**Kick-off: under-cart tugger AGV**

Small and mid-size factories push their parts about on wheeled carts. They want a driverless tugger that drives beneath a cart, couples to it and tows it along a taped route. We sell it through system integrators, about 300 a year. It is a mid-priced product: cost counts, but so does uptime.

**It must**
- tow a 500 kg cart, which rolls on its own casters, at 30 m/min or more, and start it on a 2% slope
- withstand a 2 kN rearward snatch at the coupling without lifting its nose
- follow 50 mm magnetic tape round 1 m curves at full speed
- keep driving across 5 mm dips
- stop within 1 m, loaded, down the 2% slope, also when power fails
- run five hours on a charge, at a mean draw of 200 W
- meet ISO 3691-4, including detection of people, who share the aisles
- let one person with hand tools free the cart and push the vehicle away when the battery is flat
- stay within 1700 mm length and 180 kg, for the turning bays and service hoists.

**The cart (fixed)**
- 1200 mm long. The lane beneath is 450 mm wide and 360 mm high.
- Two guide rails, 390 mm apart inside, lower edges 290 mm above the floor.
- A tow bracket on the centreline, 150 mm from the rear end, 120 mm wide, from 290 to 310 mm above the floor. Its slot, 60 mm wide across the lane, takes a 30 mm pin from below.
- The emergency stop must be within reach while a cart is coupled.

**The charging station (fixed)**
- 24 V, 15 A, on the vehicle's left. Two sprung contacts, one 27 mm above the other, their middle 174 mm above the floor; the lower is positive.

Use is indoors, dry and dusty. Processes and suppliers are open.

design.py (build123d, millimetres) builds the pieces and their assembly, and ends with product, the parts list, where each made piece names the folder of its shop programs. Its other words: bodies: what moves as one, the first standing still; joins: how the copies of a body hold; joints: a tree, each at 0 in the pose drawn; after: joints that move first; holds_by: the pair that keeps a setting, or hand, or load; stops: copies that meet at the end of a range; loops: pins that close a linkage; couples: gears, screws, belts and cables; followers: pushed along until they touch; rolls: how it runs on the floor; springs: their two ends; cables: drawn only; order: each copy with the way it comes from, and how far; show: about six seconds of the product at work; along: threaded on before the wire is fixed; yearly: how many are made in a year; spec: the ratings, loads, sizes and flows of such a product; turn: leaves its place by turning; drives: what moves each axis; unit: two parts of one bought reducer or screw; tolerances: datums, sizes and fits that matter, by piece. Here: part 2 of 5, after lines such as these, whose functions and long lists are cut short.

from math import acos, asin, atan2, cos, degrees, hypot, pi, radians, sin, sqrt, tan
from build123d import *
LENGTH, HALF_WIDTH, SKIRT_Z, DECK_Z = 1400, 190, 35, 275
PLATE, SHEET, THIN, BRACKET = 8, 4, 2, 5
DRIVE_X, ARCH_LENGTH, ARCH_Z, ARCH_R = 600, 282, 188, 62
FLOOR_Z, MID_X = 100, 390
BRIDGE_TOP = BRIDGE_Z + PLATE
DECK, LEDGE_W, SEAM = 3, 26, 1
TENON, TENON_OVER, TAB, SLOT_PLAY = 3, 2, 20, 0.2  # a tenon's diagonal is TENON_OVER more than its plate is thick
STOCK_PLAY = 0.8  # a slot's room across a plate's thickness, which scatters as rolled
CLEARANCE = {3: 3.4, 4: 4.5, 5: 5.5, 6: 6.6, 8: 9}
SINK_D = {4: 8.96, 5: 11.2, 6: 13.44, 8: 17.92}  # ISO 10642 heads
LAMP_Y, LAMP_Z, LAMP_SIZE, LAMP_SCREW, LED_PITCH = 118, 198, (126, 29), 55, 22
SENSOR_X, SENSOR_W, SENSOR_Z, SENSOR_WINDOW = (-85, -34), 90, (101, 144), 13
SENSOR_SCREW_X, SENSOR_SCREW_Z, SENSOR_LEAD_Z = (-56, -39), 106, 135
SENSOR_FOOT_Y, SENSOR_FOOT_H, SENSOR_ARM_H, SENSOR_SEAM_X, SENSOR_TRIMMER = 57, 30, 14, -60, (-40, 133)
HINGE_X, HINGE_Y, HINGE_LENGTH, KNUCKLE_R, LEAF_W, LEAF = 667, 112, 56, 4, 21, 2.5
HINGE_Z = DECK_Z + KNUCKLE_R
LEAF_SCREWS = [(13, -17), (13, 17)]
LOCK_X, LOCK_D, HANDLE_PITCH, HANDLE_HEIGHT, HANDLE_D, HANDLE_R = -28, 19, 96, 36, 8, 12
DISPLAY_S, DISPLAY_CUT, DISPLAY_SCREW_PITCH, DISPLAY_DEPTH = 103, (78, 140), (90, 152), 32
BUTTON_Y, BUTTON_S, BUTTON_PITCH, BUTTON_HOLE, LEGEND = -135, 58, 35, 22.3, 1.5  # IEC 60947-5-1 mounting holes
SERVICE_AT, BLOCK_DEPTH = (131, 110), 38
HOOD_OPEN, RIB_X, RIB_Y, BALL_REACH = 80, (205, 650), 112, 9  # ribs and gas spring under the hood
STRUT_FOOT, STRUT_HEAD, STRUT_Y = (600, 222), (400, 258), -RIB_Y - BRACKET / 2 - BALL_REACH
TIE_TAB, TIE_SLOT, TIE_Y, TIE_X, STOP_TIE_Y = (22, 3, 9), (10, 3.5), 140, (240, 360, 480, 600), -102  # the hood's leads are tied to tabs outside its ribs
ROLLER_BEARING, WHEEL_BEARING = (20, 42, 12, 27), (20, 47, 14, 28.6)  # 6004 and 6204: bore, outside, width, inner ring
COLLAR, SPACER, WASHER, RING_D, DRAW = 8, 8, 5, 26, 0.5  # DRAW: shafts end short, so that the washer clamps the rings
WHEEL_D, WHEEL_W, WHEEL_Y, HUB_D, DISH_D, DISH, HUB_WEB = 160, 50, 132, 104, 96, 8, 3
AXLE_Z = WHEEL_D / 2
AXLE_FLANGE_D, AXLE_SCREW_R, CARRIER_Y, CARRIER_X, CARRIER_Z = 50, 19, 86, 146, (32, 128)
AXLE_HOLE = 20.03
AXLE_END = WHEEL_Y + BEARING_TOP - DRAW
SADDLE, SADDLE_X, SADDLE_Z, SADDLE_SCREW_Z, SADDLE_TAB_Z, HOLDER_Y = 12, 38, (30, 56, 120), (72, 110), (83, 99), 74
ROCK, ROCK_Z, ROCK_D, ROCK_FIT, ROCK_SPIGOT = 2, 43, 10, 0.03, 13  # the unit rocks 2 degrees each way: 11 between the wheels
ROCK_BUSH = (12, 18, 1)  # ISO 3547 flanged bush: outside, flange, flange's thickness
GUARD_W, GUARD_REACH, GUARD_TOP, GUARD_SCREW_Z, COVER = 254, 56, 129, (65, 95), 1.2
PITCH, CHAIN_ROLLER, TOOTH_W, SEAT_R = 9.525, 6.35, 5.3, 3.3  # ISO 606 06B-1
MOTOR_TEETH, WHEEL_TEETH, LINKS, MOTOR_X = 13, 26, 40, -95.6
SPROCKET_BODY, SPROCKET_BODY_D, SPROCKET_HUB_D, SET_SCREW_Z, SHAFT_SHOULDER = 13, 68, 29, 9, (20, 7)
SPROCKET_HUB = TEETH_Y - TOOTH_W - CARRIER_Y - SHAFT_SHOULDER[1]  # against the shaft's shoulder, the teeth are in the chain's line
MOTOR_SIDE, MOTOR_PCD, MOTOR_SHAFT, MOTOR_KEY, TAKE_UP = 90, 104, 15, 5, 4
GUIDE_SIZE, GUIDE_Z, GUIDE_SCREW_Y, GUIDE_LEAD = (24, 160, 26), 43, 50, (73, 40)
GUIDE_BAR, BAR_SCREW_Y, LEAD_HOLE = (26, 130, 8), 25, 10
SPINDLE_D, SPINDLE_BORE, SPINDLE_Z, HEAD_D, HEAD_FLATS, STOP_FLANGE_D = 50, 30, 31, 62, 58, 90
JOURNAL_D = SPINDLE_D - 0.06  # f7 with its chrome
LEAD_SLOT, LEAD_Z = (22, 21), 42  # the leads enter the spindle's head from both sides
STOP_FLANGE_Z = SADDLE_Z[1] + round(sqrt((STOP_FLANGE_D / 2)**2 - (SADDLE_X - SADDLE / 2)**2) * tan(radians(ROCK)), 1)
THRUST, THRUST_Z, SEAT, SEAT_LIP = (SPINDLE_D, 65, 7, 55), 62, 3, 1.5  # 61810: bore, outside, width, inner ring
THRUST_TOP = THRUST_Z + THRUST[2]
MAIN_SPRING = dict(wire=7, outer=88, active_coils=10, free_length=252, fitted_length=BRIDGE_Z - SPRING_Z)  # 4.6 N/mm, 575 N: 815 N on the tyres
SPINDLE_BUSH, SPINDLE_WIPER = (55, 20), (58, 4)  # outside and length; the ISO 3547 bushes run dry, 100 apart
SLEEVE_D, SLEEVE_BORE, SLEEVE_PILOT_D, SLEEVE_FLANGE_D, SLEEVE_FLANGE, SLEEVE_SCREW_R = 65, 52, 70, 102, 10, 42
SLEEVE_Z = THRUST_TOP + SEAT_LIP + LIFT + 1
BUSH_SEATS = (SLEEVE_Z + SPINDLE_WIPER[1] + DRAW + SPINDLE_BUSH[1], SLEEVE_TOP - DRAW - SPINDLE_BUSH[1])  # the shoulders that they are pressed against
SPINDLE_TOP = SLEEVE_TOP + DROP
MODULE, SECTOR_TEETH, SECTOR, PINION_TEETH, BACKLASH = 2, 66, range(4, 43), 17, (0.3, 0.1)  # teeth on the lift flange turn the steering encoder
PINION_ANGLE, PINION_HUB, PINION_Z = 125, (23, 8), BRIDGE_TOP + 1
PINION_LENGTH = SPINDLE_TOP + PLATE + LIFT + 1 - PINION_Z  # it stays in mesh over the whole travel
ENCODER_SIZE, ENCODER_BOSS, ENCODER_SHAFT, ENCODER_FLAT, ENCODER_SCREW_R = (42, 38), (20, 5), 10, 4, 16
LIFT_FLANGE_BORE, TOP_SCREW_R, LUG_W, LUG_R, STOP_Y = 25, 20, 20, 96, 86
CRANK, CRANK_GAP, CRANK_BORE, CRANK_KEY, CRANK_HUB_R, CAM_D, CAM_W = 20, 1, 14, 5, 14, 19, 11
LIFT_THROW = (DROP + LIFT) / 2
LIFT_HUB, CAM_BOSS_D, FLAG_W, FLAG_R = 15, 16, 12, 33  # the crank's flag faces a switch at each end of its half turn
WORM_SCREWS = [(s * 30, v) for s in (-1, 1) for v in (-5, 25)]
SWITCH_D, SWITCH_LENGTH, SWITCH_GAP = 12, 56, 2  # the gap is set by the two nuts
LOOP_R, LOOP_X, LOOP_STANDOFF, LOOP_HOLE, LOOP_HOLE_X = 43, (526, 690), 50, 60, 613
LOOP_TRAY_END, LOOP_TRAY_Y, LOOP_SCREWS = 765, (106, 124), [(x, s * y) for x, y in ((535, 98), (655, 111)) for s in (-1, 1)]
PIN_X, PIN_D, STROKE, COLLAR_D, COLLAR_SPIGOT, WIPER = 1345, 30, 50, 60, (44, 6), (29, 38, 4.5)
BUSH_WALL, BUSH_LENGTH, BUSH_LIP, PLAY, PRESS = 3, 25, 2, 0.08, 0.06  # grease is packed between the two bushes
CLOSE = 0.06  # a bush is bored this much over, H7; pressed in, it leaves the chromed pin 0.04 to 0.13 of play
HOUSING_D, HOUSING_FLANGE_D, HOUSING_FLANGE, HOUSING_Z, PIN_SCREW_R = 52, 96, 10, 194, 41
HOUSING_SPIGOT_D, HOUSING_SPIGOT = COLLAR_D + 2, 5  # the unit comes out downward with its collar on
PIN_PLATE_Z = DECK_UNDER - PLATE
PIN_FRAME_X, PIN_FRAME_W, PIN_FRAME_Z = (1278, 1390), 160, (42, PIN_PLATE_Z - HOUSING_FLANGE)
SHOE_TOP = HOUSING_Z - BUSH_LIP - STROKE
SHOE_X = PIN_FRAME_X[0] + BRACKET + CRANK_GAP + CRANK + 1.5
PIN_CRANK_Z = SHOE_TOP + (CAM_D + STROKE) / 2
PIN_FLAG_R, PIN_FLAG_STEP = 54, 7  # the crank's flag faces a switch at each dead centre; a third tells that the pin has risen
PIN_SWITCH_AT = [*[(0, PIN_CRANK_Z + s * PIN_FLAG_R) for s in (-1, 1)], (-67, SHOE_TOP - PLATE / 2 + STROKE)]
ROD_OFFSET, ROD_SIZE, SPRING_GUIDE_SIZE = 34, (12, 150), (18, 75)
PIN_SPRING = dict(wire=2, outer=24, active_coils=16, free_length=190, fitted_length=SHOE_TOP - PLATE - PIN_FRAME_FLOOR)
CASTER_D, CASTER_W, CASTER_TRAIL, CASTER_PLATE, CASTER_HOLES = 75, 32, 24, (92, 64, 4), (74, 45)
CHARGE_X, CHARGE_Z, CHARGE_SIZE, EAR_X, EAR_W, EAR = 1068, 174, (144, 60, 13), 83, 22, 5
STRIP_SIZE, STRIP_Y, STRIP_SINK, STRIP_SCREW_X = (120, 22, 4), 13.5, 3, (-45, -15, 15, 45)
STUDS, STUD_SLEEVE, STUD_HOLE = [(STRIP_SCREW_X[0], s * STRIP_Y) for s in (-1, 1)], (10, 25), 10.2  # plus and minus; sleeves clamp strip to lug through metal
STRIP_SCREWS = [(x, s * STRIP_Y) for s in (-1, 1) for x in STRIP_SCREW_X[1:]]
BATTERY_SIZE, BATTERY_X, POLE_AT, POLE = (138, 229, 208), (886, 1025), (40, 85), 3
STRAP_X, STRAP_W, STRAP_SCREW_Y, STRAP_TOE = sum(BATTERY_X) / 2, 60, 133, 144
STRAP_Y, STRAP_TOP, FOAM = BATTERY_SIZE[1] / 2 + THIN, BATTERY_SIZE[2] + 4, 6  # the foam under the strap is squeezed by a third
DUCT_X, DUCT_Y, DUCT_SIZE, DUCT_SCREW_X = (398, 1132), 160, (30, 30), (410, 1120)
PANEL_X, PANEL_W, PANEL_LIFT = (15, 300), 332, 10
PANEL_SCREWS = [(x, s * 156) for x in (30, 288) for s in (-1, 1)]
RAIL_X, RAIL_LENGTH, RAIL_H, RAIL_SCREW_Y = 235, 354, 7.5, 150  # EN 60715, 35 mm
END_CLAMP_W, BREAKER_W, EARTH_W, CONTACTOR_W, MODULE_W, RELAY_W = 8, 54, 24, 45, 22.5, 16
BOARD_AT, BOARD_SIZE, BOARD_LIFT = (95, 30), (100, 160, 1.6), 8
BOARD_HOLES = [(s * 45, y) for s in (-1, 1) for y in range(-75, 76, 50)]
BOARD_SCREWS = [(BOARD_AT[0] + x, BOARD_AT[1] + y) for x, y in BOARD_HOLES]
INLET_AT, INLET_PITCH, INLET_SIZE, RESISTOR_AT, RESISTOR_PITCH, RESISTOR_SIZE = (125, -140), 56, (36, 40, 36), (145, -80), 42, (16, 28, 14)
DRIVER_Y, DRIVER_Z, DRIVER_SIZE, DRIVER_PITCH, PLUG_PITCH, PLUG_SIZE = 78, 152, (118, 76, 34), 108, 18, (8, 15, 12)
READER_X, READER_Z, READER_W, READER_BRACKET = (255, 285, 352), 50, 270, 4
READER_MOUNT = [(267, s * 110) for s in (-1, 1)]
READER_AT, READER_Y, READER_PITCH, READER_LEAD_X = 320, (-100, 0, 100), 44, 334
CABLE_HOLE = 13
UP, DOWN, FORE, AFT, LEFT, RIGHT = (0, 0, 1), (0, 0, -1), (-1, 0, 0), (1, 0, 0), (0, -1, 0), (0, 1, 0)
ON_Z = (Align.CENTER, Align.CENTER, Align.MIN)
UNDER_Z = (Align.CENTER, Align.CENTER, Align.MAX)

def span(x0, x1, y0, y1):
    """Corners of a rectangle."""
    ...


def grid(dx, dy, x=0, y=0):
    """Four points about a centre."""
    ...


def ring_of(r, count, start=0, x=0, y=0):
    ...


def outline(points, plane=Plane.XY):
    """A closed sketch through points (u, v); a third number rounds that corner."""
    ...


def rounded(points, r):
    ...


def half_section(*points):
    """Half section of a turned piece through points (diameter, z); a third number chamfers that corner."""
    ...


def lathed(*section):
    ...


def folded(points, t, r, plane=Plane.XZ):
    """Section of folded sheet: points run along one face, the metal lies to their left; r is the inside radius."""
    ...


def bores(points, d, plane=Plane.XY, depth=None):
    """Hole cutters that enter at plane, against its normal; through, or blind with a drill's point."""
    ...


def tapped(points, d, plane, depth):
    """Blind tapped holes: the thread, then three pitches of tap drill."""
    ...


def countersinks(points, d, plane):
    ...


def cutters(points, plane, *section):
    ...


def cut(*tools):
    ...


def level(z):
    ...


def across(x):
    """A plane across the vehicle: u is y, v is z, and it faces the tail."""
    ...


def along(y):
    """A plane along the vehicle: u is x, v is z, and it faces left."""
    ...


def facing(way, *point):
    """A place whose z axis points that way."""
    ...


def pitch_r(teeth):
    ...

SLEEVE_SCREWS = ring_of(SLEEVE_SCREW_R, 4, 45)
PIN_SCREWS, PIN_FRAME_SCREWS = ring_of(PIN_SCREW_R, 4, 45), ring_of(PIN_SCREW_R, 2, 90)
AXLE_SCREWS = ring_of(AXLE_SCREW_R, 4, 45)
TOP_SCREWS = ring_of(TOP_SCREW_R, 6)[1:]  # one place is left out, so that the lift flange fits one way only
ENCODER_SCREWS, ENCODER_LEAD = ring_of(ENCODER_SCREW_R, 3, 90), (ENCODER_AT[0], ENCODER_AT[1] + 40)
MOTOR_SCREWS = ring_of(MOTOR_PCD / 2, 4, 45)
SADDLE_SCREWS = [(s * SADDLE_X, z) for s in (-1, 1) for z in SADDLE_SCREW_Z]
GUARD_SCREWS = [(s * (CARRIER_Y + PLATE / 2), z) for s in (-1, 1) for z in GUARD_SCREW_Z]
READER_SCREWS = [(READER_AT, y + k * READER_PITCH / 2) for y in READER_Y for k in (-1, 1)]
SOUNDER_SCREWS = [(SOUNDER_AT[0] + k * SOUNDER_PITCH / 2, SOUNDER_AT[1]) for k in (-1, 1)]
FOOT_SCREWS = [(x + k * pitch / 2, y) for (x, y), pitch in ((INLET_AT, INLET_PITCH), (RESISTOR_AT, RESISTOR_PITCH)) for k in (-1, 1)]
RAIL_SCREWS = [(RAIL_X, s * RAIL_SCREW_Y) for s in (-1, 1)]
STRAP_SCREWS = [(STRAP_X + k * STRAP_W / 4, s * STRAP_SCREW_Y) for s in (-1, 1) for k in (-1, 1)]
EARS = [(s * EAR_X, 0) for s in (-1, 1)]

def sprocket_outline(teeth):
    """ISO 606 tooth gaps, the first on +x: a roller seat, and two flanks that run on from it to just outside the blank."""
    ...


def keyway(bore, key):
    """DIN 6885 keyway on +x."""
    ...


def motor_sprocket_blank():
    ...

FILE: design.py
def make_motor_sprocket():
    with BuildPart() as sprocket:
        add(motor_sprocket_blank())
        extrude(sprocket_outline(MOTOR_TEETH), WHEEL_W, both=True, mode=Mode.INTERSECT)
        extrude(outline(keyway(MOTOR_SHAFT, MOTOR_KEY)), -TOOTH_W - SPROCKET_HUB, mode=Mode.SUBTRACT)
        cut(bores([(0, -TOOTH_W - SET_SCREW_Z)], 4, across(SPROCKET_HUB_D / 2), SPROCKET_HUB_D / 4))
    return sprocket.part


def make_axle():
    """A stub; its flange lies inside the carrier side."""
    seat, end = WHEEL_BEARING[0], AXLE_END - CARRIER_Y
    with BuildPart() as axle:
        revolve(half_section((0, -PLATE), (AXLE_FLANGE_D, -PLATE, 1), (AXLE_FLANGE_D, 0, 0.5), (seat, 0), (seat, end, 1), (0, end)), Axis.Z)
        cut(tapped([(0, 0)], 8, level(end), 18), bores(AXLE_SCREWS, 6))
    return axle.part


def make_carrier_side():
    with BuildPart() as side:
        with BuildSketch(Plane.XZ):
            add(outline(rounded(span(-CARRIER_X, CARRIER_X, *CARRIER_Z), 4)))
            with Locations((MOTOR_X, AXLE_Z)):
                SlotCenterToCenter(TAKE_UP, 41, mode=Mode.SUBTRACT)
                with Locations(*MOTOR_SCREWS):
                    SlotCenterToCenter(TAKE_UP, CLEARANCE[8], mode=Mode.SUBTRACT)
            with Locations((-MOTOR_X, AXLE_Z)):
                Circle(36, mode=Mode.SUBTRACT)  # the other motor's brake
            with Locations(*[(s * (SADDLE_X + (STOCK_PLAY - SLOT_PLAY) / 2), sum(SADDLE_TAB_Z) / 2) for s in (-1, 1)]):  # the slots' inner edges place the saddles
                Rectangle(SADDLE + STOCK_PLAY, SADDLE_TAB_Z[1] - SADDLE_TAB_Z[0] + SLOT_PLAY, mode=Mode.SUBTRACT)
        extrude(amount=PLATE)
        cut(bores([(0, AXLE_Z)], AXLE_HOLE, along(-PLATE)), bores(SADDLE_SCREWS + [(x, AXLE_Z + z) for x, z in AXLE_SCREWS], CLEARANCE[6], along(-PLATE)))
        for s in (-1, 1):
            for z in GUARD_SCREW_Z:
                cut(tapped([(0, 0)], 5, Plane((s * CARRIER_X, -PLATE / 2, z), z_dir=(s, 0, 0)), 10))
    return side.part


def make_saddle():
    """Two join the carrier sides. The middle hangs low on a rock pin, under the spindle's stop flange; the leads pass under the ends."""
    (low, waist, top), (z0, z1), tab = SADDLE_Z, SADDLE_TAB_Z, CARRIER_Y + PLATE - 1
    side = [(44, low, 8), (60, waist, 3), (CARRIER_Y, waist), (CARRIER_Y, z0), (tab, z0, 1), (tab, z1, 1), (CARRIER_Y, z1), (CARRIER_Y, top), (60, top, 5), (38, waist, 5)]
    with BuildPart() as saddle:
        extrude(outline(side + [(-p[0], *p[1:]) for p in side[::-1]], Plane.YZ), SADDLE / 2, both=True)
        cut(bores([(0, ROCK_Z)], ROCK_BUSH[0], across(SADDLE / 2)))
        for s in (-1, 1):
            cut(tapped([(0, 0)], 3, Plane((0, s * HOLDER_Y, waist), z_dir=DOWN), 6), *[tapped([(0, 0)], 6, Plane((0, s * CARRIER_Y, z), z_dir=(0, s, 0)), 14) for z in SADDLE_SCREW_Z])
    return saddle.part


def make_rock_pin():
    """Pressed into the spindle's head up to its collar, which takes the pull from the bush's flange."""
    end = SADDLE_X + (SADDLE - HEAD_FLATS) / 2
    spigot, journal, collar = ROCK_D + ROCK_FIT, ROCK_D - ROCK_FIT, end - SADDLE - ROCK_BUSH[2] - SLOT_PLAY
    return lathed((0, -ROCK_SPIGOT), (spigot, -ROCK_SPIGOT, 0.8), (spigot, 0), (ROCK_BUSH[1], 0, 0.3), (ROCK_BUSH[1], collar, 0.3), (journal, collar), (journal, end, 0.8), (0, end))


def make_chain_guard():
    top, inside = GUARD_TOP, across(-CARRIER_X)
    with BuildPart() as guard:
        extrude(folded([(-CARRIER_X, CARRIER_Z[0]), (-CARRIER_X, top), (-GUARD_REACH, top)], THIN, THIN), GUARD_W / 2, both=True)
        cut(bores(GUARD_SCREWS, CLEARANCE[5], inside), bores([(s * BAR_SCREW_Y, GUIDE_Z) for s in (-1, 1)], CLEARANCE[4], inside), bores([GUIDE_LEAD], LEAD_HOLE, inside))
    return guard.part


def make_sensor_bar():
    """Aluminium: it holds the magnetic guide sensor off the steel guard."""
    with BuildPart() as bar:
        extrude(outline(rounded(grid(*GUIDE_BAR[:2]), 3)), GUIDE_BAR[2])
        cut(bores([(0, s * y) for s in (-1, 1) for y in (BAR_SCREW_Y, GUIDE_SCREW_Y)], 4, level(GUIDE_BAR[2])))
    return bar.part


def make_chain_cover():
    """Half of a chain case, about the axle; two halves close round each wheel sprocket's body."""
    edge, face, z = CARRIER_Y + PLATE + 1, GUARD_W / 2, GUARD_TOP - AXLE_Z
    with BuildPart() as cover:
        extrude(folded([(edge, -z), (face, -z), (face, z), (edge, z)], COVER, COVER, across(-DRAW)), DRAW + THIN - CARRIER_X)
        cut(bores([(0, 0)], SPROCKET_BODY_D + 4, along(face - COVER)))
    return cover.part


# ---- Suspension and drive lift

def spindle_blank(seat=SPINDLE_D, journal=JOURNAL_D):
    shoulder, flange_top = THRUST[3] - 1, THRUST_Z - 1
    step = [(seat, THRUST_TOP), (journal, THRUST_TOP)] if seat > journal else []
    return lathed((SPINDLE_BORE, SPINDLE_Z, 1), (HEAD_D, SPINDLE_Z, 1), (HEAD_D, STOP_FLANGE_Z), (STOP_FLANGE_D, STOP_FLANGE_Z), (STOP_FLANGE_D, flange_top, 0.5), (shoulder, flange_top),
                  (shoulder, THRUST_Z), (seat, THRUST_Z), *step, (journal, SPINDLE_TOP, 0.8 + (journal - JOURNAL_D) / 2), (SPINDLE_BORE, SPINDLE_TOP, 0.5))


def make_spindle():
    with BuildPart() as spindle:
        add(spindle_blank())
        for s in (-1, 1):
            extrude(outline(span(s * HEAD_FLATS / 2, s * HEAD_D, -HEAD_D, HEAD_D), level(SPINDLE_Z)), STOP_FLANGE_Z - SPINDLE_Z, mode=Mode.SUBTRACT)
        extrude(outline(grid(LEAD_SLOT[0], 2 * HEAD_D), level(SPINDLE_Z)), LEAD_SLOT[1], mode=Mode.SUBTRACT)
        cut(bores([(0, ROCK_Z)], ROCK_D, across(HEAD_FLATS / 2), HEAD_FLATS), tapped(TOP_SCREWS, 5, level(SPINDLE_TOP), 10))
    return spindle.part


def make_sleeve():
    """Its pilot centres it in the bridge, and the spring under the bridge."""
    foot, low, high = [z - BRIDGE_TOP for z in (SLEEVE_Z, *BUSH_SEATS)]
    seat, (wiper, depth) = SPINDLE_BUSH[0], SPINDLE_WIPER
    with BuildPart() as sleeve:
        revolve(half_section((wiper, foot, 0.5), (SLEEVE_D, foot, 0.8), (SLEEVE_D, -2 * PLATE), (SLEEVE_PILOT_D, -2 * PLATE, 1), (SLEEVE_PILOT_D, 0), (SLEEVE_FLANGE_D, 0, 0.5),
                             (SLEEVE_FLANGE_D, SLEEVE_FLANGE, 0.5), (seat, SLEEVE_FLANGE, 0.8), (seat, high), (SLEEVE_BORE, high), (SLEEVE_BORE, low), (seat, low),
                             (seat, foot + depth, 0.5), (wiper, foot + depth)), Axis.Z)
        cut(countersinks(SLEEVE_SCREWS, 6, level(SLEEVE_FLANGE)))
    return sleeve.part


def make_spring_seat():
    """A cup over the thrust bearing; its lip lies on the outer ring only."""
    seat, lip, foot = THRUST[1], THRUST[1] - 4, -2 * SEAT
    pilot, rim = MAIN_SPRING["outer"] - 2 * MAIN_SPRING["wire"] - 1, MAIN_SPRING["outer"] + 4
    return lathed((seat, foot, 0.5), (rim, foot, 0.5), (rim, -SEAT, 0.5), (pilot, -SEAT), (pilot, SEAT_LIP, 1), (lip, SEAT_LIP, 0.3), (lip, 0), (seat, 0))


def coil(wire, outer, fitted_length, **_):
    with BuildPart() as spring:
        revolve(half_section(*span(outer - 2 * wire, outer, 0, fitted_length)), Axis.Z)
    return spring.part


def make_suspension_spring():
    return coil(**MAIN_SPRING)


def spur_gear(teeth, backlash, cut_teeth):
    """The root circle with those of the 20 degree involute teeth that are cut, counted from +x; each flank is one arc."""
    pitch = MODULE * teeth / 2
    base, root, tip = pitch * cos(radians(20)), pitch - 1.25 * MODULE, pitch + MODULE
    involute = lambda r: tan(acos(base / r)) - acos(base / r)
    flank = lambda r, s: Vector(r, 0).rotate(Axis.Z, s * degrees((pi * MODULE / 2 - backlash) / 2 / pitch + involute(pitch) - involute(r)))
    start = max(base, root - 0.5)
    with BuildSketch() as tooth:
        with BuildLine():
            for s in (-1, 1):
                ThreePointArc(flank(start, s), flank(pitch, s), flank(tip, s))
            Line(flank(tip, -1), flank(tip, 1))
            Polyline(flank(start, -1), flank(start, -1) / 2, flank(start, 1) / 2, flank(start, 1))
        make_face()
    with BuildSketch() as gear:
        Circle(root)
        with Locations(*[Rot(0, 0, 360 * k / teeth) for k in cut_teeth]):
            add(tooth.sketch)
    return gear.sketch


def make_lift_flange():
    with BuildPart() as flange:
        extrude(spur_gear(SECTOR_TEETH, BACKLASH[0], SECTOR), PLATE, dir=UP)
        extrude(outline(rounded(span(0, LUG_R, -LUG_W / 2, LUG_W / 2), 3)), PLATE)
        cut(bores([(0, 0)], LIFT_FLANGE_BORE, level(PLATE)), countersinks(TOP_SCREWS, 5, level(PLATE)))
    return flange.part


def steering_pinion_blank(bore=ENCODER_SHAFT):
    (hub_d, hub), rim = PINION_HUB, MODULE * (PINION_TEETH + 2)
    return lathed((bore, 0), (hub_d, 0, 0.5), (hub_d, hub), (rim, hub, 0.8), (rim, PINION_LENGTH, 0.8), (bore, PINION_LENGTH))


def make_steering_pinion():
    hub_d, hub = PINION_HUB
    with BuildPart() as pinion:
        add(steering_pinion_blank())
        extrude(spur_gear(PINION_TEETH, BACKLASH[1], range(PINION_TEETH)), PINION_LENGTH, dir=UP, mode=Mode.INTERSECT)
        cut(bores([(0, hub / 2)], 4, across(hub_d / 2), hub_d / 2 - ENCODER_FLAT))
    return pinion.part


def make_lead_tray():
    """It covers the steering gear, and carries the loop of the drive unit's leads; it is narrow beside the gas spring."""
    (narrow, wide), top = LOOP_TRAY_Y, level(THIN)
    side = [(LOOP_X[0], narrow, 8), (DRIVE_X + 10, narrow, 8), (DRIVE_X + 10 + wide - narrow, wide, 8), (LOOP_TRAY_END, wide, 20)]
    with BuildPart() as tray:
        extrude(outline(side + [(x, -y, r) for x, y, r in side[::-1]]), THIN)
        cut(bores([(LOOP_HOLE_X, 0)], LOOP_HOLE, top), bores(LOOP_SCREWS, 5, top))
    return tray.part


def crank(throw, hub=CRANK):
    """The roller stands on -x, opposite the key; the set screw is in the middle of the hub's length."""
    with BuildPart() as part:
        with BuildSketch():
            with Locations((-throw / 2, 0)):
                SlotCenterToCenter(throw, 2 * CRANK_HUB_R)
        extrude(amount=CRANK)
        cut(bores([(0, 0)], CRANK_BORE, level(CRANK)), bores([(-throw, 0)], 8, level(CRANK)))
        extrude(outline(keyway(CRANK_BORE, CRANK_KEY)), CRANK, mode=Mode.SUBTRACT)
        cut(bores([(0, hub / 2)], 4, across(CRANK_HUB_R), CRANK_HUB_R - 4))
    return part.part


def lift_crank_blank():
    with BuildPart() as part:
        add(crank(LIFT_THROW, LIFT_HUB))
        extrude(outline(rounded(span(-FLAG_W / 2, FLAG_W / 2, CRANK_HUB_R - 5, FLAG_R), 2)), CRANK)
    return part.part


def make_lift_crank():
    """Only the roller's boss reaches under the lift flange."""
    with BuildPart() as part:
        add(lift_crank_blank())
        cut(cutters([(-LIFT_THROW, 0)], Plane.XY, *span(CAM_BOSS_D, 4 * FLAG_R, LIFT_HUB, CRANK)))
    return part.part


# ---- Tow pin unit

def make_tow_pin(d=PIN_D - PLAY):
    top, more = DECK_Z - SHOE_TOP, (d - PIN_D + PLAY) / 2
    with BuildPart() as pin:
        revolve(half_section((0, 0), (d, 0, 1 + more), (d, top, 2 + more), (0, top)), Axis.Z)
        cut(tapped([(0, 0)], 8, -Plane.XY, 16))
    return pin.part


def make_pin_housing():
    """Its neck leaves a groove under the collar's rim, for a puller."""
    bore, foot, (mouth, depth) = PIN_D + 2 * BUSH_WALL, HOUSING_Z - PIN_PLATE_Z, COLLAR_SPIGOT
    seat = PLATE - depth - BUSH_LIP
    with BuildPart() as housing:
        revolve(half_section((bore, foot, 0.8), (HOUSING_D, foot, 1), (HOUSING_D, -HOUSING_FLANGE), (HOUSING_FLANGE_D, -HOUSING_FLANGE, 0.5), (HOUSING_FLANGE_D, 0, 0.5),
                             (HOUSING_SPIGOT_D, 0), (HOUSING_SPIGOT_D, HOUSING_SPIGOT, 0.8), (HOUSING_D, HOUSING_SPIGOT), (HOUSING_D, PLATE, 0.5),
                             (mouth, PLATE, 0.5), (mouth, seat), (bore, seat, 0.8)), Axis.Z)
        cut(bores(PIN_SCREWS + PIN_FRAME_SCREWS, 6))
    return housing.part


def make_pin_bush():
    bore, seat, lip = PIN_D + CLOSE, PIN_D + 2 * BUSH_WALL + PRESS, PIN_D + 2 * BUSH_WALL + 7
    with BuildPart() as bush:
        revolve(half_section((bore, -BUSH_LENGTH, 0.5), (seat, -BUSH_LENGTH, 0.8), (seat, 0), (lip, 0), (lip, BUSH_LIP), (bore, BUSH_LIP, 0.5)), Axis.Z)
    return bush.part


def make_pin_collar():
    """The dark ring in the deck; it shuts the felt wiper in."""
    bore, spigot, depth, roof = PIN_D + 0.6, COLLAR_SPIGOT[0] + PRESS, COLLAR_SPIGOT[1] - DRAW, WIPER[2] - COLLAR_SPIGOT[1]
    with BuildPart() as collar:
        revolve(half_section((WIPER[1], -depth, 0.5), (spigot, -depth, 0.8), (spigot, 0), (COLLAR_D, 0), (COLLAR_D, DECK, 0.5), (bore, DECK, 0.5), (bore, roof), (WIPER[1], roof)), Axis.Z)
    return collar.part


def make_pin_frame():
    (x0, x1), (z0, z1) = [x - PIN_X for x in PIN_FRAME_X], PIN_FRAME_Z
    web, under = across(x0 + BRACKET), Plane((0, 0, z0), x_dir=AFT, z_dir=DOWN)
    with BuildPart() as frame:
        extrude(folded([(x1, z1), (x0, z1), (x0, z0), (x1, z0)], BRACKET, BRACKET), PIN_FRAME_W / 2, both=True)
        cut(bores([(0, 0)], HOUSING_D + 0.5, level(z1)), bores(PIN_FRAME_SCREWS, CLEARANCE[6], level(z1)), countersinks([(0, 0), (ROD_OFFSET, 0)], 6, under),
            bores([(0, PIN_CRANK_Z)], 24.4, web), countersinks([(u, PIN_CRANK_Z + v) for u, v in WORM_SCREWS], 6, web),
            bores(PIN_SWITCH_AT, SWITCH_D + 0.5, web))
    return frame.part


def make_pin_shoe():
    x0, x1, fork, y0, y1 = SHOE_X - PIN_X, ROD_OFFSET + 8, ROD_SIZE[0] / 2 + 0.3, PIN_SWITCH_AT[2][0] - 8, STROKE / 2 + 10
    points = [(x0, y0, 2), (x0 + 14, y0, 2), (0, -18, 10), (x1, -18, 3), (x1, -fork), (ROD_OFFSET - 9, -fork, 3), (ROD_OFFSET - 9, fork, 3),
              (x1, fork), (x1, 18, 3), (0, 18, 10), (x0 + 14, y1, 2), (x0, y1, 2)]
    with BuildPart() as shoe:
        extrude(outline(points), -PLATE)
        cut(bores([(0, 0)], CLEARANCE[8]))
    return shoe.part


def rod(d, length):
    with BuildPart() as part:
        revolve(half_section((0, 0), (d, 0, 0.5), (d, length, 2), (0, length)), Axis.Z)
        cut(tapped([(0, 0)], 6, -Plane.XY, 14))
    return part.part


def make_guide_rod():
    return rod(*ROD_SIZE)


def make_spring_guide():
    return rod(*SPRING_GUIDE_SIZE)


def make_pin_spring():
    return coil(**PIN_SPRING)


PIN_FLAG_X = (-PIN_FLAG_R - FLAG_W / 2, -STROKE / 2 - CRANK_HUB_R - 1)


def pin_crank_blank():
    with BuildPart() as part:
        add(crank(STROKE / 2))
        extrude(outline(rounded(span(PIN_FLAG_X[0], PIN_FLAG_X[1] + 7, -FLAG_W / 2, FLAG_W / 2), 2)), CRANK)
    return part.part


def make_pin_crank():
    """The flag stands out beyond the roller; it is stepped back to pass the switches."""
    with BuildPart() as part:
        add(pin_crank_blank())
        extrude(outline(span(*PIN_FLAG_X, -FLAG_W, FLAG_W)), PIN_FLAG_STEP, mode=Mode.SUBTRACT)
    return part.part


# ---- Charging plate, battery strap and carriers of the electrics

def charging_outlines():
    """The block's foot with its ears, its body, and the two pockets for the strips."""
    x, y, tip = CHARGE_SIZE[0] / 2, CHARGE_SIZE[1] / 2, EAR_X + EAR_W / 2
    end = [(x, -y, 2), (x, -EAR_W / 2, 5), (tip, -EAR_W / 2, 10), (tip, EAR_W / 2, 10), (x, EAR_W / 2, 5), (x, y, 2)]
    pockets = [outline(rounded(grid(STRIP_SIZE[0] + 0.6, STRIP_SIZE[1] + 0.6, 0, s * STRIP_Y), 4.3)) for s in (-1, 1)]
    return outline(end + [(-u, -v, r) for u, v, r in end]), outline(rounded(grid(2 * x, 2 * y), 2)), pockets

def make_charging_block():
    (foot, body, pockets), thick = charging_outlines(), CHARGE_SIZE[2]
    with BuildPart() as block:
        extrude(foot, EAR)
        extrude(body, thick)
        for pocket in pockets:
            extrude(level(thick) * pocket, -STRIP_SINK, mode=Mode.SUBTRACT)
        cut(bores(EARS, CLEARANCE[5], level(EAR)), bores(STRIP_SCREWS, 5, level(thick)), bores(STUDS, STUD_HOLE, level(thick)))
    return block.part


def make_charging_strip():
    with BuildPart() as strip:
        extrude(outline(rounded(grid(*STRIP_SIZE[:2]), 4)), STRIP_SIZE[2])
        cut(countersinks([(x, 0) for x in STRIP_SCREW_X], 5, level(STRIP_SIZE[2])))
    return strip.part


def make_battery_strap():
    y, top, toe = STRAP_Y, STRAP_TOP, STRAP_TOE
    with BuildPart() as strap:
        extrude(folded([(-toe, 0), (-y, 0), (-y, top), (y, top), (y, 0), (toe, 0)], THIN, THIN, Plane.YZ), STRAP_W / 2, both=True)
        cut(bores([(x - STRAP_X, y) for x, y in STRAP_SCREWS], CLEARANCE[6] + 1, level(THIN)))
    return strap.part


def make_electrical_plate():
    with BuildPart() as plate:
        extrude(outline(rounded(span(*PANEL_X, -PANEL_W / 2, PANEL_W / 2), 5)), -SHEET)
        cut(bores(PANEL_SCREWS, CLEARANCE[4]), bores(RAIL_SCREWS + SOUNDER_SCREWS + FOOT_SCREWS, 4), bores(BOARD_SCREWS, 3))
    return plate.part


def make_reader_bracket():
    """Aluminium, so that it doesn't shield the magnetic markers."""
    (x0, x1, x2), t = READER_X, READER_BRACKET
    top = level(READER_Z + t)
    with BuildPart() as bracket:
        extrude(folded([(x0, FLOOR_Z - t), (x1, FLOOR_Z - t), (x1, READER_Z), (x2, READER_Z)], t, t + 1), READER_W / 2, both=True)
        cut(bores(READER_MOUNT, CLEARANCE[4], level(FLOOR_Z)), bores(READER_SCREWS, 4, top), bores([(READER_LEAD_X, y) for y in READER_Y], CABLE_HOLE, top))
    return bracket.part


def make_controller_board():
    with BuildPart() as board:
        Box(*BOARD_SIZE, align=ON_Z)
        cut(bores(BOARD_HOLES, 3.2, level(BOARD_SIZE[2])))
    return board.part


# ---- Bought: fasteners

def screw(kind, d, length):
    """ISO 4762 cap, ISO 7380 button or ISO 10642 countersunk screw."""
    if kind == "cap":
        across_head = {3: 5.5, 4: 7, 5: 8.5, 6: 10, 8: 13}[d]
        top, head = d, [(d, 0), (across_head, 0), (across_head, d, d / 10), (0, d)]
    elif kind == "button":
        across_head, top = {3: 5.7, 4: 7.6, 5: 9.5, 6: 10.5}[d], 0.55 * d
        head = [(d, 0), (across_head, 0), (across_head, 0.15 * top), (0.85 * across_head, 0.55 * top), (0.5 * across_head, top), (0, top)]
    else:
        top, head = 0, [(d, (d - SINK_D[d]) / 2), (SINK_D[d], 0), (0, 0)]
    with BuildPart() as part:
        revolve(half_section((0, -length), (d, -length, d / 10), *head), Axis.Z)
        with BuildSketch(level(top)):
            RegularPolygon(d * (0.4 if kind == "cap" else 0.3), 6, major_radius=False)
        extrude(amount=-0.4 * d, mode=Mode.SUBTRACT)
    return part.part


def hex_screw(d, length, flats, height):
    with BuildPart() as part:
        with BuildSketch():
            RegularPolygon(flats / 2, 6, major_radius=False)
        extrude(amount=height)
        revolve(half_section((0, -length), (d, -length, d / 12), (d, 0), (0, 0)), Axis.Z)
    return part.part


def set_screw(d, length):
    with BuildPart() as part:
        revolve(half_section((0, -length), (d, -length, d / 8), (d, 0), (0, 0)), Axis.Z)
        with BuildSketch():
            RegularPolygon(d / 4, 6, major_radius=False)
        extrude(amount=-d / 2, mode=Mode.SUBTRACT)
    return part.part


def nut(d, flats, height, collar=0):
    with BuildPart() as part:
        with BuildSketch():
            RegularPolygon(flats / 2, 6, major_radius=False)
        extrude(amount=height)
        if collar:
            Cylinder(flats / 2 - 0.4, height + collar, align=ON_Z)
        Hole(d / 2)
    return part.part


def standoff(d, flats, height, stud):
    with BuildPart() as part:
        with BuildSketch():
            RegularPolygon(flats / 2, 6, major_radius=False)
        extrude(amount=height)
        Cylinder(d / 2, stud, align=UNDER_Z)
        cut(cutters([(0, 0)], level(height), *span(0, d, max(2 - height, -10), 0)))
    return part.part


def bearing_rings(bore, outside, width, inner):
    race = outside - inner + bore
    return lathed(*span(bore, inner, 0, width)), lathed((race, 0), (outside, 0), (outside, width), (race, width), (race, width - 0.3), (inner + 0.2, width - 0.3), (inner + 0.2, 0.3), (race, 0.3))


def make_thrust_bearing():
    bore, outside, width, inner = THRUST
    race = outside - inner + bore
    face = [(bore, 0), (inner, 0), (inner, 0.3), (race, 0.3), (race, 0), (outside, 0)]
    return lathed(*face, *[(d, width - z) for d, z in face[::-1]])


def make_rock_bush():
    outside, flange, t = ROCK_BUSH
    return lathed((ROCK_D, -t), (flange, -t), (flange, 0), (outside + PRESS, 0), (outside + PRESS, SADDLE - t, 0.4), (ROCK_D, SADDLE - t))


def make_spindle_bush():
    outside, length = SPINDLE_BUSH
    return lathed((SPINDLE_D, 0, 0.3), (outside + PRESS, 0, 0.8), (outside + PRESS, length, 0.8), (SPINDLE_D, length, 0.3))


def make_spindle_wiper():
    outside, width = SPINDLE_WIPER
    return lathed((JOURNAL_D, 0), (outside + PRESS, 0), (outside + PRESS, width, 0.4), (outside - 4, width), (outside - 4, 2), (JOURNAL_D, 0.8))


# ---- Bought: drives

MOTOR_BODY, BRAKE_D, BRAKE, MOTOR_STUB, OUTLET_X = 150, 68, 40, 38, 40
# The unit's leads, in the order of UNIT_LEADS: y and z under a saddle, and x and y at the foot of the spindle's bore
LEAD_WAYS = [(83, LEAD_Z, 6.5, 3), (70, LEAD_Z, -4.5, 3), (66, LEAD_Z, -8.5, 3), (73.7, LEAD_Z, -1, 4.7), (76.9, LEAD_Z, 2.2, 4.7), (75.3, LEAD_Z - 2.8, 0.6, 1.9)]
WORM_BOX, WORM_CAN_D, LIFT_CAN, PIN_CAN, WORM_STUB = (76, 70, 50), 48, 68, 100, BRACKET + CRANK_GAP + CRANK - 1
WORM_CENTRES, WORM_D, WORM_WHEEL, HAND_WHEEL, REAR_SHAFT = 25, 15, (34, 10), (40, 14), 22
WORM = facing(FORE, 0, WORM_CENTRES, -WORM_BOX[2] / 2)


def make_drive_motor():
    """Gearhead, motor and brake, behind the mounting face; the leads leave the outlet beside the brake, toward +x."""
    with BuildPart() as motor:
        extrude(outline(rounded(grid(MOTOR_SIDE, MOTOR_SIDE), 6)), -62)
        extrude(outline(rounded(grid(MOTOR_SIDE, MOTOR_SIDE), 20)), -MOTOR_BODY)
        revolve(half_section((0, 5), (40, 5, 0.5), (40, 0), (BRAKE_D, -MOTOR_BODY), (BRAKE_D, -MOTOR_BODY - BRAKE, 3), (0, -MOTOR_BODY - BRAKE)), Axis.Z)
        with Locations((OUTLET_X - 15, LEAD_Z - AXLE_Z, -MOTOR_BODY)):
            Box(30, 14, 16, align=UNDER_Z)
        cut(cutters(MOTOR_SCREWS, Plane.XY, *span(0, 8, -16, 0)), cutters([(0, 0)], level(5), *span(0, SHAFT_SHOULDER[0] + 0.1, -35, 0)))
    return motor.part


def keyed_shaft(d, key, stub, key_from, thick=None):
    """thick: the diameter of a thicker inner end, and where it ends."""
    root = [(thick[0], -30), thick, (d, thick[1])] if thick else [(d, -30)]
    with BuildPart() as shaft:
        revolve(half_section((0, -30), *root, (d, stub, 0.5), (0, stub)), Axis.Z)
        extrude(outline(span(0, d / 2 + {5: 2}[key], -key / 2, key / 2), level(key_from)), stub - 1 - key_from)
    return shaft.part


def worm_gear_motor(can, worm):
    """can: the motor's length; worm: from where to where the worm's shaft runs."""
    width, height, depth = WORM_BOX
    with BuildPart() as motor:
        extrude(outline(rounded(grid(width, height, 0, 5), 8)), -depth)
        Cylinder(12, 3, align=ON_Z)
        add(WORM * lathed((0, -width / 2 - can), (WORM_CAN_D, -width / 2 - can, 2), (WORM_CAN_D, -width / 2), (0, -width / 2)))
        cut(cutters(WORM_SCREWS, Plane.XY, *span(0, 6, -14, 0)), cutters([(0, 0)], level(3), *span(0, CRANK_BORE + 0.1, -33, 0)),
            cutters([(0, 0)], level(-30), *span(0, WORM_WHEEL[0] + 2, 0, WORM_WHEEL[1] + 0.1)), [WORM * lathed(*span(0, WORM_D + 0.1, *worm))])
    return motor.part


def make_worm_motor():
    return worm_gear_motor(PIN_CAN, (-WORM_BOX[0] - PIN_CAN, 20))


def make_worm_motor_rotor():
    """Worm and armature; 50 turns of a key in its rear end draw the pin down, and the worm keeps it there."""
    end = -WORM_BOX[0] / 2 - PIN_CAN - REAR_SHAFT
    with BuildPart() as rotor:
        revolve(half_section((0, end), (WORM_D, end, 1), (WORM_D, 20), (0, 20)), Axis.Z)
        with BuildSketch(level(end)):
            RegularPolygon(5 / 2, 6, major_radius=False)
        extrude(amount=8, mode=Mode.SUBTRACT)
    return rotor.part


def make_lift_motor():
    """The motor and its first stage lie on one end of the worm, the hand wheel on the other."""
    return worm_gear_motor(LIFT_CAN, (-20, WORM_BOX[0]))


def make_lift_hand_wheel():
    """On the worm's end: 25 turns lift the braked wheels of a dead vehicle off the floor."""
    (d, width), neck = HAND_WHEEL, WORM_BOX[0] / 2 + 14
    with BuildPart() as wheel:
        revolve(half_section((0, -20), (WORM_D, -20), (WORM_D, neck), (d, neck, 2), (d, neck + width, 2), (0, neck + width)), Axis.Z)
        cut(bores(ring_of(d / 2 + 3, 8), 10, level(neck + width)))
    return wheel.part


def make_steering_encoder():
    (d, length), (boss_d, boss) = ENCODER_SIZE, ENCODER_BOSS
    with BuildPart() as encoder:
        revolve(half_section((0, -length), (d, -length, 1), (d, 0), (boss_d, 0), (boss_d, boss, 0.5), (ENCODER_SHAFT + 0.1, boss), (ENCODER_SHAFT + 0.1, -15), (0, -15)), Axis.Z)
        cut(cutters(ENCODER_SCREWS, Plane.XY, *span(0, 4, -6, 0)))
    return encoder.part


def make_steering_encoder_shaft():
    with BuildPart() as shaft:
        revolve(half_section((0, -15), (ENCODER_SHAFT, -15), (ENCODER_SHAFT, 25, 0.5), (0, 25)), Axis.Z)
        extrude(outline(span(ENCODER_FLAT, ENCODER_SHAFT, -5, 5), level(PLATE)), 20, mode=Mode.SUBTRACT)
    return shaft.part


def chain_pins():
    """Roller centres, from the far side of the wheel sprocket round both sprockets."""
    big, small = pitch_r(WHEEL_TEETH), pitch_r(MOTOR_TEETH)
    wrap = pi / 2 + asin((big - small) / -MOTOR_X)
    on_big, on_small = wrap * WHEEL_TEETH / 2 / pi, LINKS / 2 - (pi - wrap) * MOTOR_TEETH / 2 / pi
    on = lambda r, angle, x=0: Vector(x + r * cos(angle), r * sin(angle))
    leave, land, half = on(big, wrap), on(small, wrap, MOTOR_X), []
    for k in range(LINKS // 2 + 1):
        if k <= on_big:
            half.append(on(big, 2 * pi * k / WHEEL_TEETH))
        elif k < on_small:
            half.append(leave + (land - leave) * ((k - on_big) / (on_small - on_big)))
        else:
            half.append(on(small, pi - 2 * pi * (LINKS / 2 - k) / MOTOR_TEETH, MOTOR_X))
    return [(p.X, p.Y) for p in half] + [(p.X, -p.Y) for p in half[-2:0:-1]]


def make_chain():
    pins, gap, plate = chain_pins(), 5.72 / 2, 1.3
    with BuildPart() as chain:
        for layer in (0, 1):
            with BuildSketch(level(gap + layer * plate), level(-gap - (layer + 1) * plate)):
                for a, b in list(zip(pins, pins[1:] + pins[:1]))[layer::2]:
                    SlotCenterPoint(((a[0] + b[0]) / 2, (a[1] + b[1]) / 2), a, 8.2 - layer / 2)
            extrude(amount=plate)
        with Locations(*pins):
            Cylinder(CHAIN_ROLLER / 2, 2 * gap)
            Cylinder(3.28 / 2, 13.5)
    return chain.part


def make_cam_roller():
    return lathed((0, -CRANK), (8, -CRANK, 0.5), (8, 0), (14, 0), (14, 1), (CAM_D, 1), (CAM_D, 1 + CAM_W, 0.3), (0, 1 + CAM_W))


def make_proximity_switch():
    return lathed((0, 0), (SWITCH_D, 0, 0.5), (SWITCH_D, -SWITCH_LENGTH, 1.5), (0, -SWITCH_LENGTH))


# ---- Bought: casters, from the top of the plate down

CASTER_AXLE_Z = CASTER_D / 2 - FLOOR_Z


def make_caster_plate():
    with BuildPart() as plate:
        extrude(outline(rounded(grid(*CASTER_PLATE[:2]), 6)), -CASTER_PLATE[2])
        revolve(half_section((0, 0), (54, 0), (54, -10), (16, -10), (16, -20), (30, -20), (30, -23), (0, -23)), Axis.Z)
        cut(bores(grid(*CASTER_HOLES), CLEARANCE[8]))
    return plate.part


def fork_legs(trail, top):
    gap = CASTER_W / 2 + 0.5
    with BuildPart() as legs:
        for y in (-gap, gap + 3):
            extrude(outline([(-20, top), (20, top), (trail + 13, CASTER_AXLE_Z - 10, 8), (trail - 10, CASTER_AXLE_Z - 10, 8)], along(y)), 3)
        with Locations(facing(LEFT, trail, 0, CASTER_AXLE_Z)):
            Cylinder(5, 2 * gap + 12)
    return legs.part


def make_caster_fork():
    with BuildPart() as fork:
        revolve(half_section((16.1, -10), (58, -10, 2), (58, -20, 1), (16.1, -20)), Axis.Z)
        add(fork_legs(CASTER_TRAIL, -18))
    return fork.part


def make_fixed_caster():
    with BuildPart() as fork:
        extrude(outline(rounded(grid(*CASTER_PLATE[:2]), 6)), -CASTER_PLATE[2])
        add(fork_legs(0, -CASTER_PLATE[2]))
        cut(bores(grid(*CASTER_HOLES), CLEARANCE[8], depth=CASTER_PLATE[2]))
    return fork.part


def make_caster_wheel():
    w = CASTER_W / 2
    return lathed((10.1, -w), (24, -w), (28, 4 - w), (52, 4 - w), (56, -w), (CASTER_D, -w, 3), (CASTER_D, w, 3), (56, w), (52, w - 4), (28, w - 4), (24, w), (10.1, w))


# ---- Bought: fittings of hood and nose

def make_hinge_leaf(side):
    """About the hinge's axis. Side 1 has the outer knuckles and the pin, side -1 the middle knuckle."""
    third = HINGE_LENGTH / 3
    with BuildPart() as leaf:
        extrude(outline(rounded(span(side * 0.5, side * LEAF_W, -HINGE_LENGTH / 2, HINGE_LENGTH / 2), 2), level(-KNUCKLE_R)), LEAF)
        Cylinder(KNUCKLE_R, HINGE_LENGTH, rotation=(90, 0, 0))
        with Locations(*([(0, 0)] if side > 0 else [(0, -third), (0, third)])):
            Box(2 * KNUCKLE_R + 1, third + 0.2, 3 * KNUCKLE_R, mode=Mode.SUBTRACT)
        Cylinder(2 if side > 0 else 2.03, HINGE_LENGTH, rotation=(90, 0, 0), mode=Mode.ADD if side > 0 else Mode.SUBTRACT)
        cut(countersinks([(side * u, v) for u, v in LEAF_SCREWS], 4, level(LEAF - KNUCKLE_R)))
    return leaf.part


STRUT_LENGTH = hypot(STRUT_HEAD[0] - STRUT_FOOT[0], STRUT_HEAD[1] - STRUT_FOOT[1])
HINGE_AT = Vector(HINGE_X, HINGE_Z)
STRUT_TRAVEL = round((HINGE_AT + (Vector(STRUT_HEAD) - HINGE_AT).rotate(Axis.Z, -HOOD_OPEN) - Vector(STRUT_FOOT)).length - STRUT_LENGTH, 2)
BALL_D, TUBE_END = 10, -142


def with_socket(*section):
    """A turned body with a ball socket at the origin, open toward +x."""
    with BuildPart() as part:
        revolve(half_section(*section), Axis.Z)
        with Locations(facing(FORE, 3.5, 0, 0)):
            Cylinder(7.5, 11, align=ON_Z)
        Sphere(BALL_D / 2 + 0.05, mode=Mode.SUBTRACT)
    return part.part


def make_gas_spring_rod():
    piston = STRUT_LENGTH + TUBE_END + STRUT_TRAVEL
    return with_socket((0, 6), (7, 6), (7, 20), (6, 20), (6, piston), (12.9, piston), (12.9, piston + 6), (0, piston + 6))


def make_gas_spring_tube():
    return with_socket((0, -6), (7, -6), (7, -12), (15, -12, 1), (15, TUBE_END - 8, 1), (6.1, TUBE_END - 8), (6.1, TUBE_END), (13, TUBE_END), (13, -16), (0, -16))


def make_ball_stud():
    with BuildPart() as stud:
        revolve(half_section((0, 0), (6, 0), (6, BALL_REACH - 2.5), (10, BALL_REACH - 2.5), (10, BALL_REACH), (6, BALL_REACH), (6, BALL_REACH + 12, 0.6), (0, BALL_REACH + 12)), Axis.Z)
        Sphere(BALL_D / 2)
    return stud.part


LOCK_DEPTH, TONGUE = 20, 3  # the tongue swings 0.5 under the bulkhead's window and 5 past its face


def make_lock_body():
    return lathed((12.1, 1 - LOCK_DEPTH), (LOCK_D, 1 - LOCK_DEPTH), (LOCK_D, 0), (27, 0), (27, 1.5), (22, 4), (15.1, 4), (15.1, 0), (12.1, 0))


def make_lock_core():
    with BuildPart() as core:
        revolve(half_section((0, -LOCK_DEPTH), (12, -LOCK_DEPTH), (12, 0), (15, 0), (15, 4), (0, 4)), Axis.Z)
        with Locations((0, 0, -LOCK_DEPTH)):
            Box(6, 6, TONGUE - DRAW, align=UNDER_Z)
        with Locations((0, 0, 4)):
            Box(1.5, 8, 8, mode=Mode.SUBTRACT)
        cut(cutters([(0, 0)], level(-LOCK_DEPTH), *span(0, 4, -TONGUE, 8)))
    return core.part


def make_lock_tongue():
    with BuildPart() as tongue:
        extrude(outline(rounded(span(-9, SHEET + 1 - LOCK_X, -8, 8), 5)), -TONGUE)
        Box(6.1, 6.1, 2 * TONGUE, mode=Mode.SUBTRACT)
    return tongue.part


def make_display():
    with BuildPart() as display:
        extrude(outline(rounded(grid(102, 166), 4)), 8)
        extrude(outline(rounded(grid(DISPLAY_CUT[0] - 1, DISPLAY_CUT[1] - 1), 2)), -DISPLAY_DEPTH)
        extrude(outline(grid(46, 90, 16, 8), level(8)), -1, mode=Mode.SUBTRACT)
        cut(cutters(grid(*DISPLAY_SCREW_PITCH), Plane.XY, *span(0, 3, 0, 6)))
    return display.part


def make_display_face():
    """The screen and the keypad, on one membrane."""
    with BuildPart() as face:
        extrude(outline(grid(46, 90, 16, 8), level(7)), 1.3)
        extrude(outline(span(-9, -6, -40, 50), level(8)), 0.3)
        extrude(outline([(-38, -70), (38, -70), (38, -44), (-9, -44), (-9, 62), (-38, 62)], level(8)), 0.3)
        with BuildSketch(level(8.3)):
            with Locations((-23.5, -4)):
                with GridLocations(13, 16, 2, 8):
                    RectangleRounded(9, 12, 1.5)
            with Locations((15, -57)):
                with GridLocations(14, 0, 3, 1):
                    RectangleRounded(10, 18, 1.5)
        extrude(amount=0.8)
    return face.part


def make_display_cover():
    with BuildPart() as cover:
        extrude(outline(rounded(grid(108, 182), 8)), 17)
        chamfer(cover.edges().group_by(Axis.Z)[-1], 3)
        extrude(outline(rounded(grid(102, 166), 4)), 14, mode=Mode.SUBTRACT)
        with Locations(*[facing(LEFT, 56, s * 60, 12) for s in (-1, 1)]):
            Cylinder(4, 18)
    return cover.part


def operator(*head):
    """A 22 mm operator: the threaded barrel, the bezel, and the head above it."""
    return lathed((0, -14), (22, -14), (22, 0), (29, 0), (29, 6, 1), *head)


def make_stop_button():
    return operator((22, 6), (22, 13), (31, 15), (33, 24), (40, 26), (40, 32), (34, 35), (0, 36))


def make_start_button():
    return operator((25, 6), (25, 14, 1.5), (0, 14))


def make_release_button():
    return operator((20, 6), (20, 11), (31, 13), (31, 19), (25, 23), (14, 25), (0, 25.5))


def make_key_switch():
    with BuildPart() as switch:
        add(operator((22, 6), (22, 11, 1), (0, 11)))
        extrude(outline([(-4, 11), (4, 11), (4, 15), (10, 18, 3), (10, 31, 5), (-10, 31, 5), (-10, 18, 3), (-4, 15)], Plane.XZ), 1.5, both=True)
    return switch.part


def make_service_socket():
    with BuildPart() as socket:
        extrude(outline(rounded(grid(34, 36), 3)), 15)
        chamfer(socket.edges().group_by(Axis.Z)[-1], 1)
        extrude(outline(span(-15, 15, 3, 9), across(-17)), 4, mode=Mode.SUBTRACT)
        Cylinder(11, 14, align=UNDER_Z)
    return socket.part


def make_contact_block():
    with BuildPart() as block:
        Cylinder(15, 8, align=UNDER_Z)
        extrude(outline(rounded(grid(29, 29), 3), level(-8)), 8 - BLOCK_DEPTH)
        Cylinder(11, 14, align=UNDER_Z, mode=Mode.SUBTRACT)
    return block.part


def make_legend_plate():
    with BuildPart() as plate:
        extrude(outline(rounded(span(-15, 15, -32, 15), 2)), LEGEND)
        extrude(outline(rounded(span(-13, 13, -30, -19), 1)), LEGEND + 1.5)
        Hole(BUTTON_HOLE / 2)
    return plate.part


def make_lamp():
    with BuildPart() as lamp:
        with BuildSketch():
            Ellipse(LAMP_SIZE[0] / 2, LAMP_SIZE[1] / 2)
        extrude(amount=3)
        Cylinder(CABLE_HOLE / 2 - 0.5, 7, align=UNDER_Z)
        with GridLocations(LED_PITCH, 0, 4, 1):
            add(lathed((0, 3), (20, 3), (19, 6), (17, 6), (12, 4.5), (11, 6), (7, 7.5), (0, 8)))
        cut(bores([(-LAMP_SCREW, 0), (LAMP_SCREW, 0)], CLEARANCE[3], level(3)))
    return lamp.part


def make_obstacle_sensor():
    with BuildPart() as sensor:
        extrude(outline(rounded(span(-SENSOR_W / 2, SENSOR_W / 2, *SENSOR_Z), 1.5), across(SENSOR_X[1])), SENSOR_X[0] + SENSOR_WINDOW - SENSOR_X[1])
        with BuildSketch(across(SENSOR_SEAM_X)):
            with Locations((0, sum(SENSOR_Z) / 2)):
                Rectangle(2 * SENSOR_W, SENSOR_W)
                RectangleRounded(SENSOR_W - SEAM, SENSOR_Z[1] - SENSOR_Z[0] - SEAM, 1, mode=Mode.SUBTRACT)
        extrude(amount=SEAM, mode=Mode.SUBTRACT)
        with Locations(facing(LEFT, SENSOR_TRIMMER[0], -SENSOR_W / 2 - 2, SENSOR_TRIMMER[1])):
            Cylinder(3.5, 2, align=UNDER_Z)
            Box(8, 1, 2, mode=Mode.SUBTRACT)
        for s in (-1, 1):
            for x in SENSOR_SCREW_X:
                cut(cutters([(0, 0)], Plane((x, s * SENSOR_W / 2, SENSOR_SCREW_Z), z_dir=(0, s, 0)), *span(0, 4, -8, 0)))
    return sensor.part


def make_sensor_window():
    with BuildPart() as window:
        extrude(outline(rounded(span(-SENSOR_W / 2, SENSOR_W / 2, *SENSOR_Z), 1.5), across(SENSOR_X[0])), SENSOR_WINDOW)
        extrude(outline(span(4 - SENSOR_W / 2, SENSOR_W / 2 - 4, SENSOR_Z[0] + 4, SENSOR_Z[1] - 4), across(SENSOR_X[0])), 0.8, mode=Mode.SUBTRACT)
    return window.part


# ---- Bought: electrics

def make_battery():
    with BuildPart() as battery:
        Box(*BATTERY_SIZE, align=ON_Z)
        fillet(battery.edges().filter_by(Axis.Z), 6)
        poles = [(POLE_AT[0], s * POLE_AT[1]) for s in (-1, 1)]
        with Locations(*[(*p, BATTERY_SIZE[2]) for p in poles]):
            Cylinder(9, POLE, align=ON_Z)
        cut(cutters(poles, level(BATTERY_SIZE[2] + POLE), *span(0, 6, -12, 0)))
    return battery.part


LUG, LUG_REACH, LUG_AXIS = 1.5, 32, 4.5


def cable_lug(screw_d):
    with BuildPart() as lug:
        extrude(outline([(-7, -6.5, 6), (18, -6.5), (18, 6.5), (-7, 6.5, 6)]), LUG)
        with Locations(facing(AFT, 15, 0, LUG_AXIS)):
            Cylinder(LUG_AXIS - 0.2, LUG_REACH - 15, align=ON_Z)
        Hole(screw_d / 2 + 0.2)
    return lug.part


def make_pole_cap():
    """It grips the pole screw's head."""
    return lathed((9.7, 0), (26, 0), (26, 8, 2), (0, 8), (0, 6), (9.7, 6))


def rail_device(width, length, height, ways=1):
    """A housing that clips on the rail, whose top is z = 0: terminal shoulders at both ends, and a nose between them."""
    with BuildPart() as device:
        side = [(length / 2, -5), (length / 2, height), (22, height), (22, height + 8, 2)]
        extrude(outline(side + [(-p[0], *p[1:]) for p in side[::-1]], Plane.XZ), width / 2, both=True)
        extrude(outline([(-17.5, 0), (-17.5, -1), (-16.9, -1), (-16.9, -2), (-18, -5), (18, -5), (16.9, -2), (16.9, -1), (17.5, -1), (17.5, 0)], Plane.XZ), width / 2, both=True, mode=Mode.SUBTRACT)
        if ways > 1:
            with Locations((0, 0, height + 8)):
                with GridLocations(0, width / ways, 1, ways - 1):
                    Box(44, 0.8, 12, mode=Mode.SUBTRACT)
    return device.part


def make_end_clamp():
    """Its screw, sunk in the top, draws it tight on the rail"""
    height = 24
    with BuildPart() as clamp:
        add(rail_device(END_CLAMP_W, 50, height))
        cut(cutters([(0, 0)], level(height + 8), *span(0, 6, -12, 0)))
    return clamp.part


def make_rail():
    side = [(13.5, 0), (13.5, RAIL_H - 1), (17.5, RAIL_H - 1), (17.5, RAIL_H), (12.5, RAIL_H), (12.5, 1)]
    with BuildPart() as rail:
        extrude(outline(side + [(-x, z) for x, z in side[::-1]], Plane.XZ), RAIL_LENGTH / 2, both=True)
        cut(bores([(0, y) for _, y in RAIL_SCREWS], CLEARANCE[4], level(1)))
    return rail.part


def footed(size, pitch, foot=3):
    """A housing on a foot with two screw holes on y."""
    with BuildPart() as unit:
        extrude(outline(rounded(grid(*size[:2]), 3)), size[2])
        extrude(outline(rounded(grid(min(size[0], 76), pitch + 10), 3)), foot)
        cut(bores([(0, -pitch / 2), (0, pitch / 2)], CLEARANCE[4], level(foot)))
    return unit.part


FUSE_H, CHARGE_RELAY_H, SOUNDER_H, READER_H = 34, 62, 26, 18


def make_charging_socket():
    with BuildPart() as inlet:
        add(footed(INLET_SIZE, INLET_PITCH))
        extrude(outline(rounded(grid(30, 14), 2), level(INLET_SIZE[2])), -20, mode=Mode.SUBTRACT)
    return inlet.part


def make_motor_driver():
    length, height, depth = DRIVER_SIZE
    with BuildPart() as driver:
        add(footed((height, length - 22, depth), DRIVER_PITCH))
        with Locations((0, 0, depth)):
            with GridLocations(0, 8, 1, 11):
                Box(height, 4, 12, mode=Mode.SUBTRACT)
        with Locations((-(height + PLUG_SIZE[0]) / 2, 0, depth / 2 - 3)):  # keyed plugs: CAN and brake output, Hall, motor, plus, minus
            with GridLocations(0, PLUG_PITCH, 1, 5):
                Box(*PLUG_SIZE)
    return driver.part


def make_guide_sensor():
    with BuildPart() as sensor:
        Box(GUIDE_SIZE[2], GUIDE_SIZE[1], GUIDE_SIZE[0], align=ON_Z)
        cut(bores([(0, s * GUIDE_SCREW_Y) for s in (-1, 1)], CLEARANCE[4], level(GUIDE_SIZE[0])))
    return sensor.part


def make_duct():
    (width, height), length = DUCT_SIZE, DUCT_X[1] - DUCT_X[0]
    with BuildPart() as duct:
        extrude(outline(span(-width / 2, width / 2, 0, height), across(DUCT_X[0])), length)
        extrude(outline(span(1.5 - width / 2, width / 2 - 1.5, 2, height), across(DUCT_X[0])), length, mode=Mode.SUBTRACT)
        with Locations((sum(DUCT_X) / 2, 0, height)):
            with GridLocations(24, 0, 29, 1):
                Box(8, width, 40, mode=Mode.SUBTRACT)
        cut(bores([(x, 0) for x in DUCT_SCREW_X], CLEARANCE[4], level(2)))
    return duct.part


def grommet(hole, t, wall=3):
    bore = hole - 2 * wall
    return lathed((bore, -2), (hole + 1, -2), (hole + 2, 0), (hole, 0), (hole, t), (hole + 5, t), (hole + 5, t + 2), (bore, t + 2))


def make_spindle_grommet():
    """Smooth nylon with a rounded mouth, in which the leads slip as the spindle turns."""
    r, lip = LIFT_FLANGE_BORE / 2, PLATE + 2
    with BuildPart() as bush:
        revolve(outline([(r - 1.5, -2), (r - 0.3, -2), (r + 0.4, 0), (r, 0), (r, PLATE), (r + 2.5, PLATE), (r + 2.5, lip), (r - 1.5, lip, 3)], Plane.XZ), Axis.Z)
    return bush.part


def make_cable_tie():
    """Round a tie tab's bar and a lead on each side of it."""
    half, top, foot = TIE_TAB[1] / 2 + 5, -TIE_SLOT[1], -TIE_TAB[2]
    with BuildPart() as tie:
        extrude(outline(rounded(span(-half - 1, half + 1, foot - 1, top + 1), 3.5), Plane.YZ), 1.8, both=True)
        with Locations((0, 0, foot)):
            Box(6, 5, 4, align=UNDER_Z)
        extrude(outline(rounded(span(-half, half, foot, top), 2.5), Plane.YZ), 3, both=True, mode=Mode.SUBTRACT)
    return tie.part
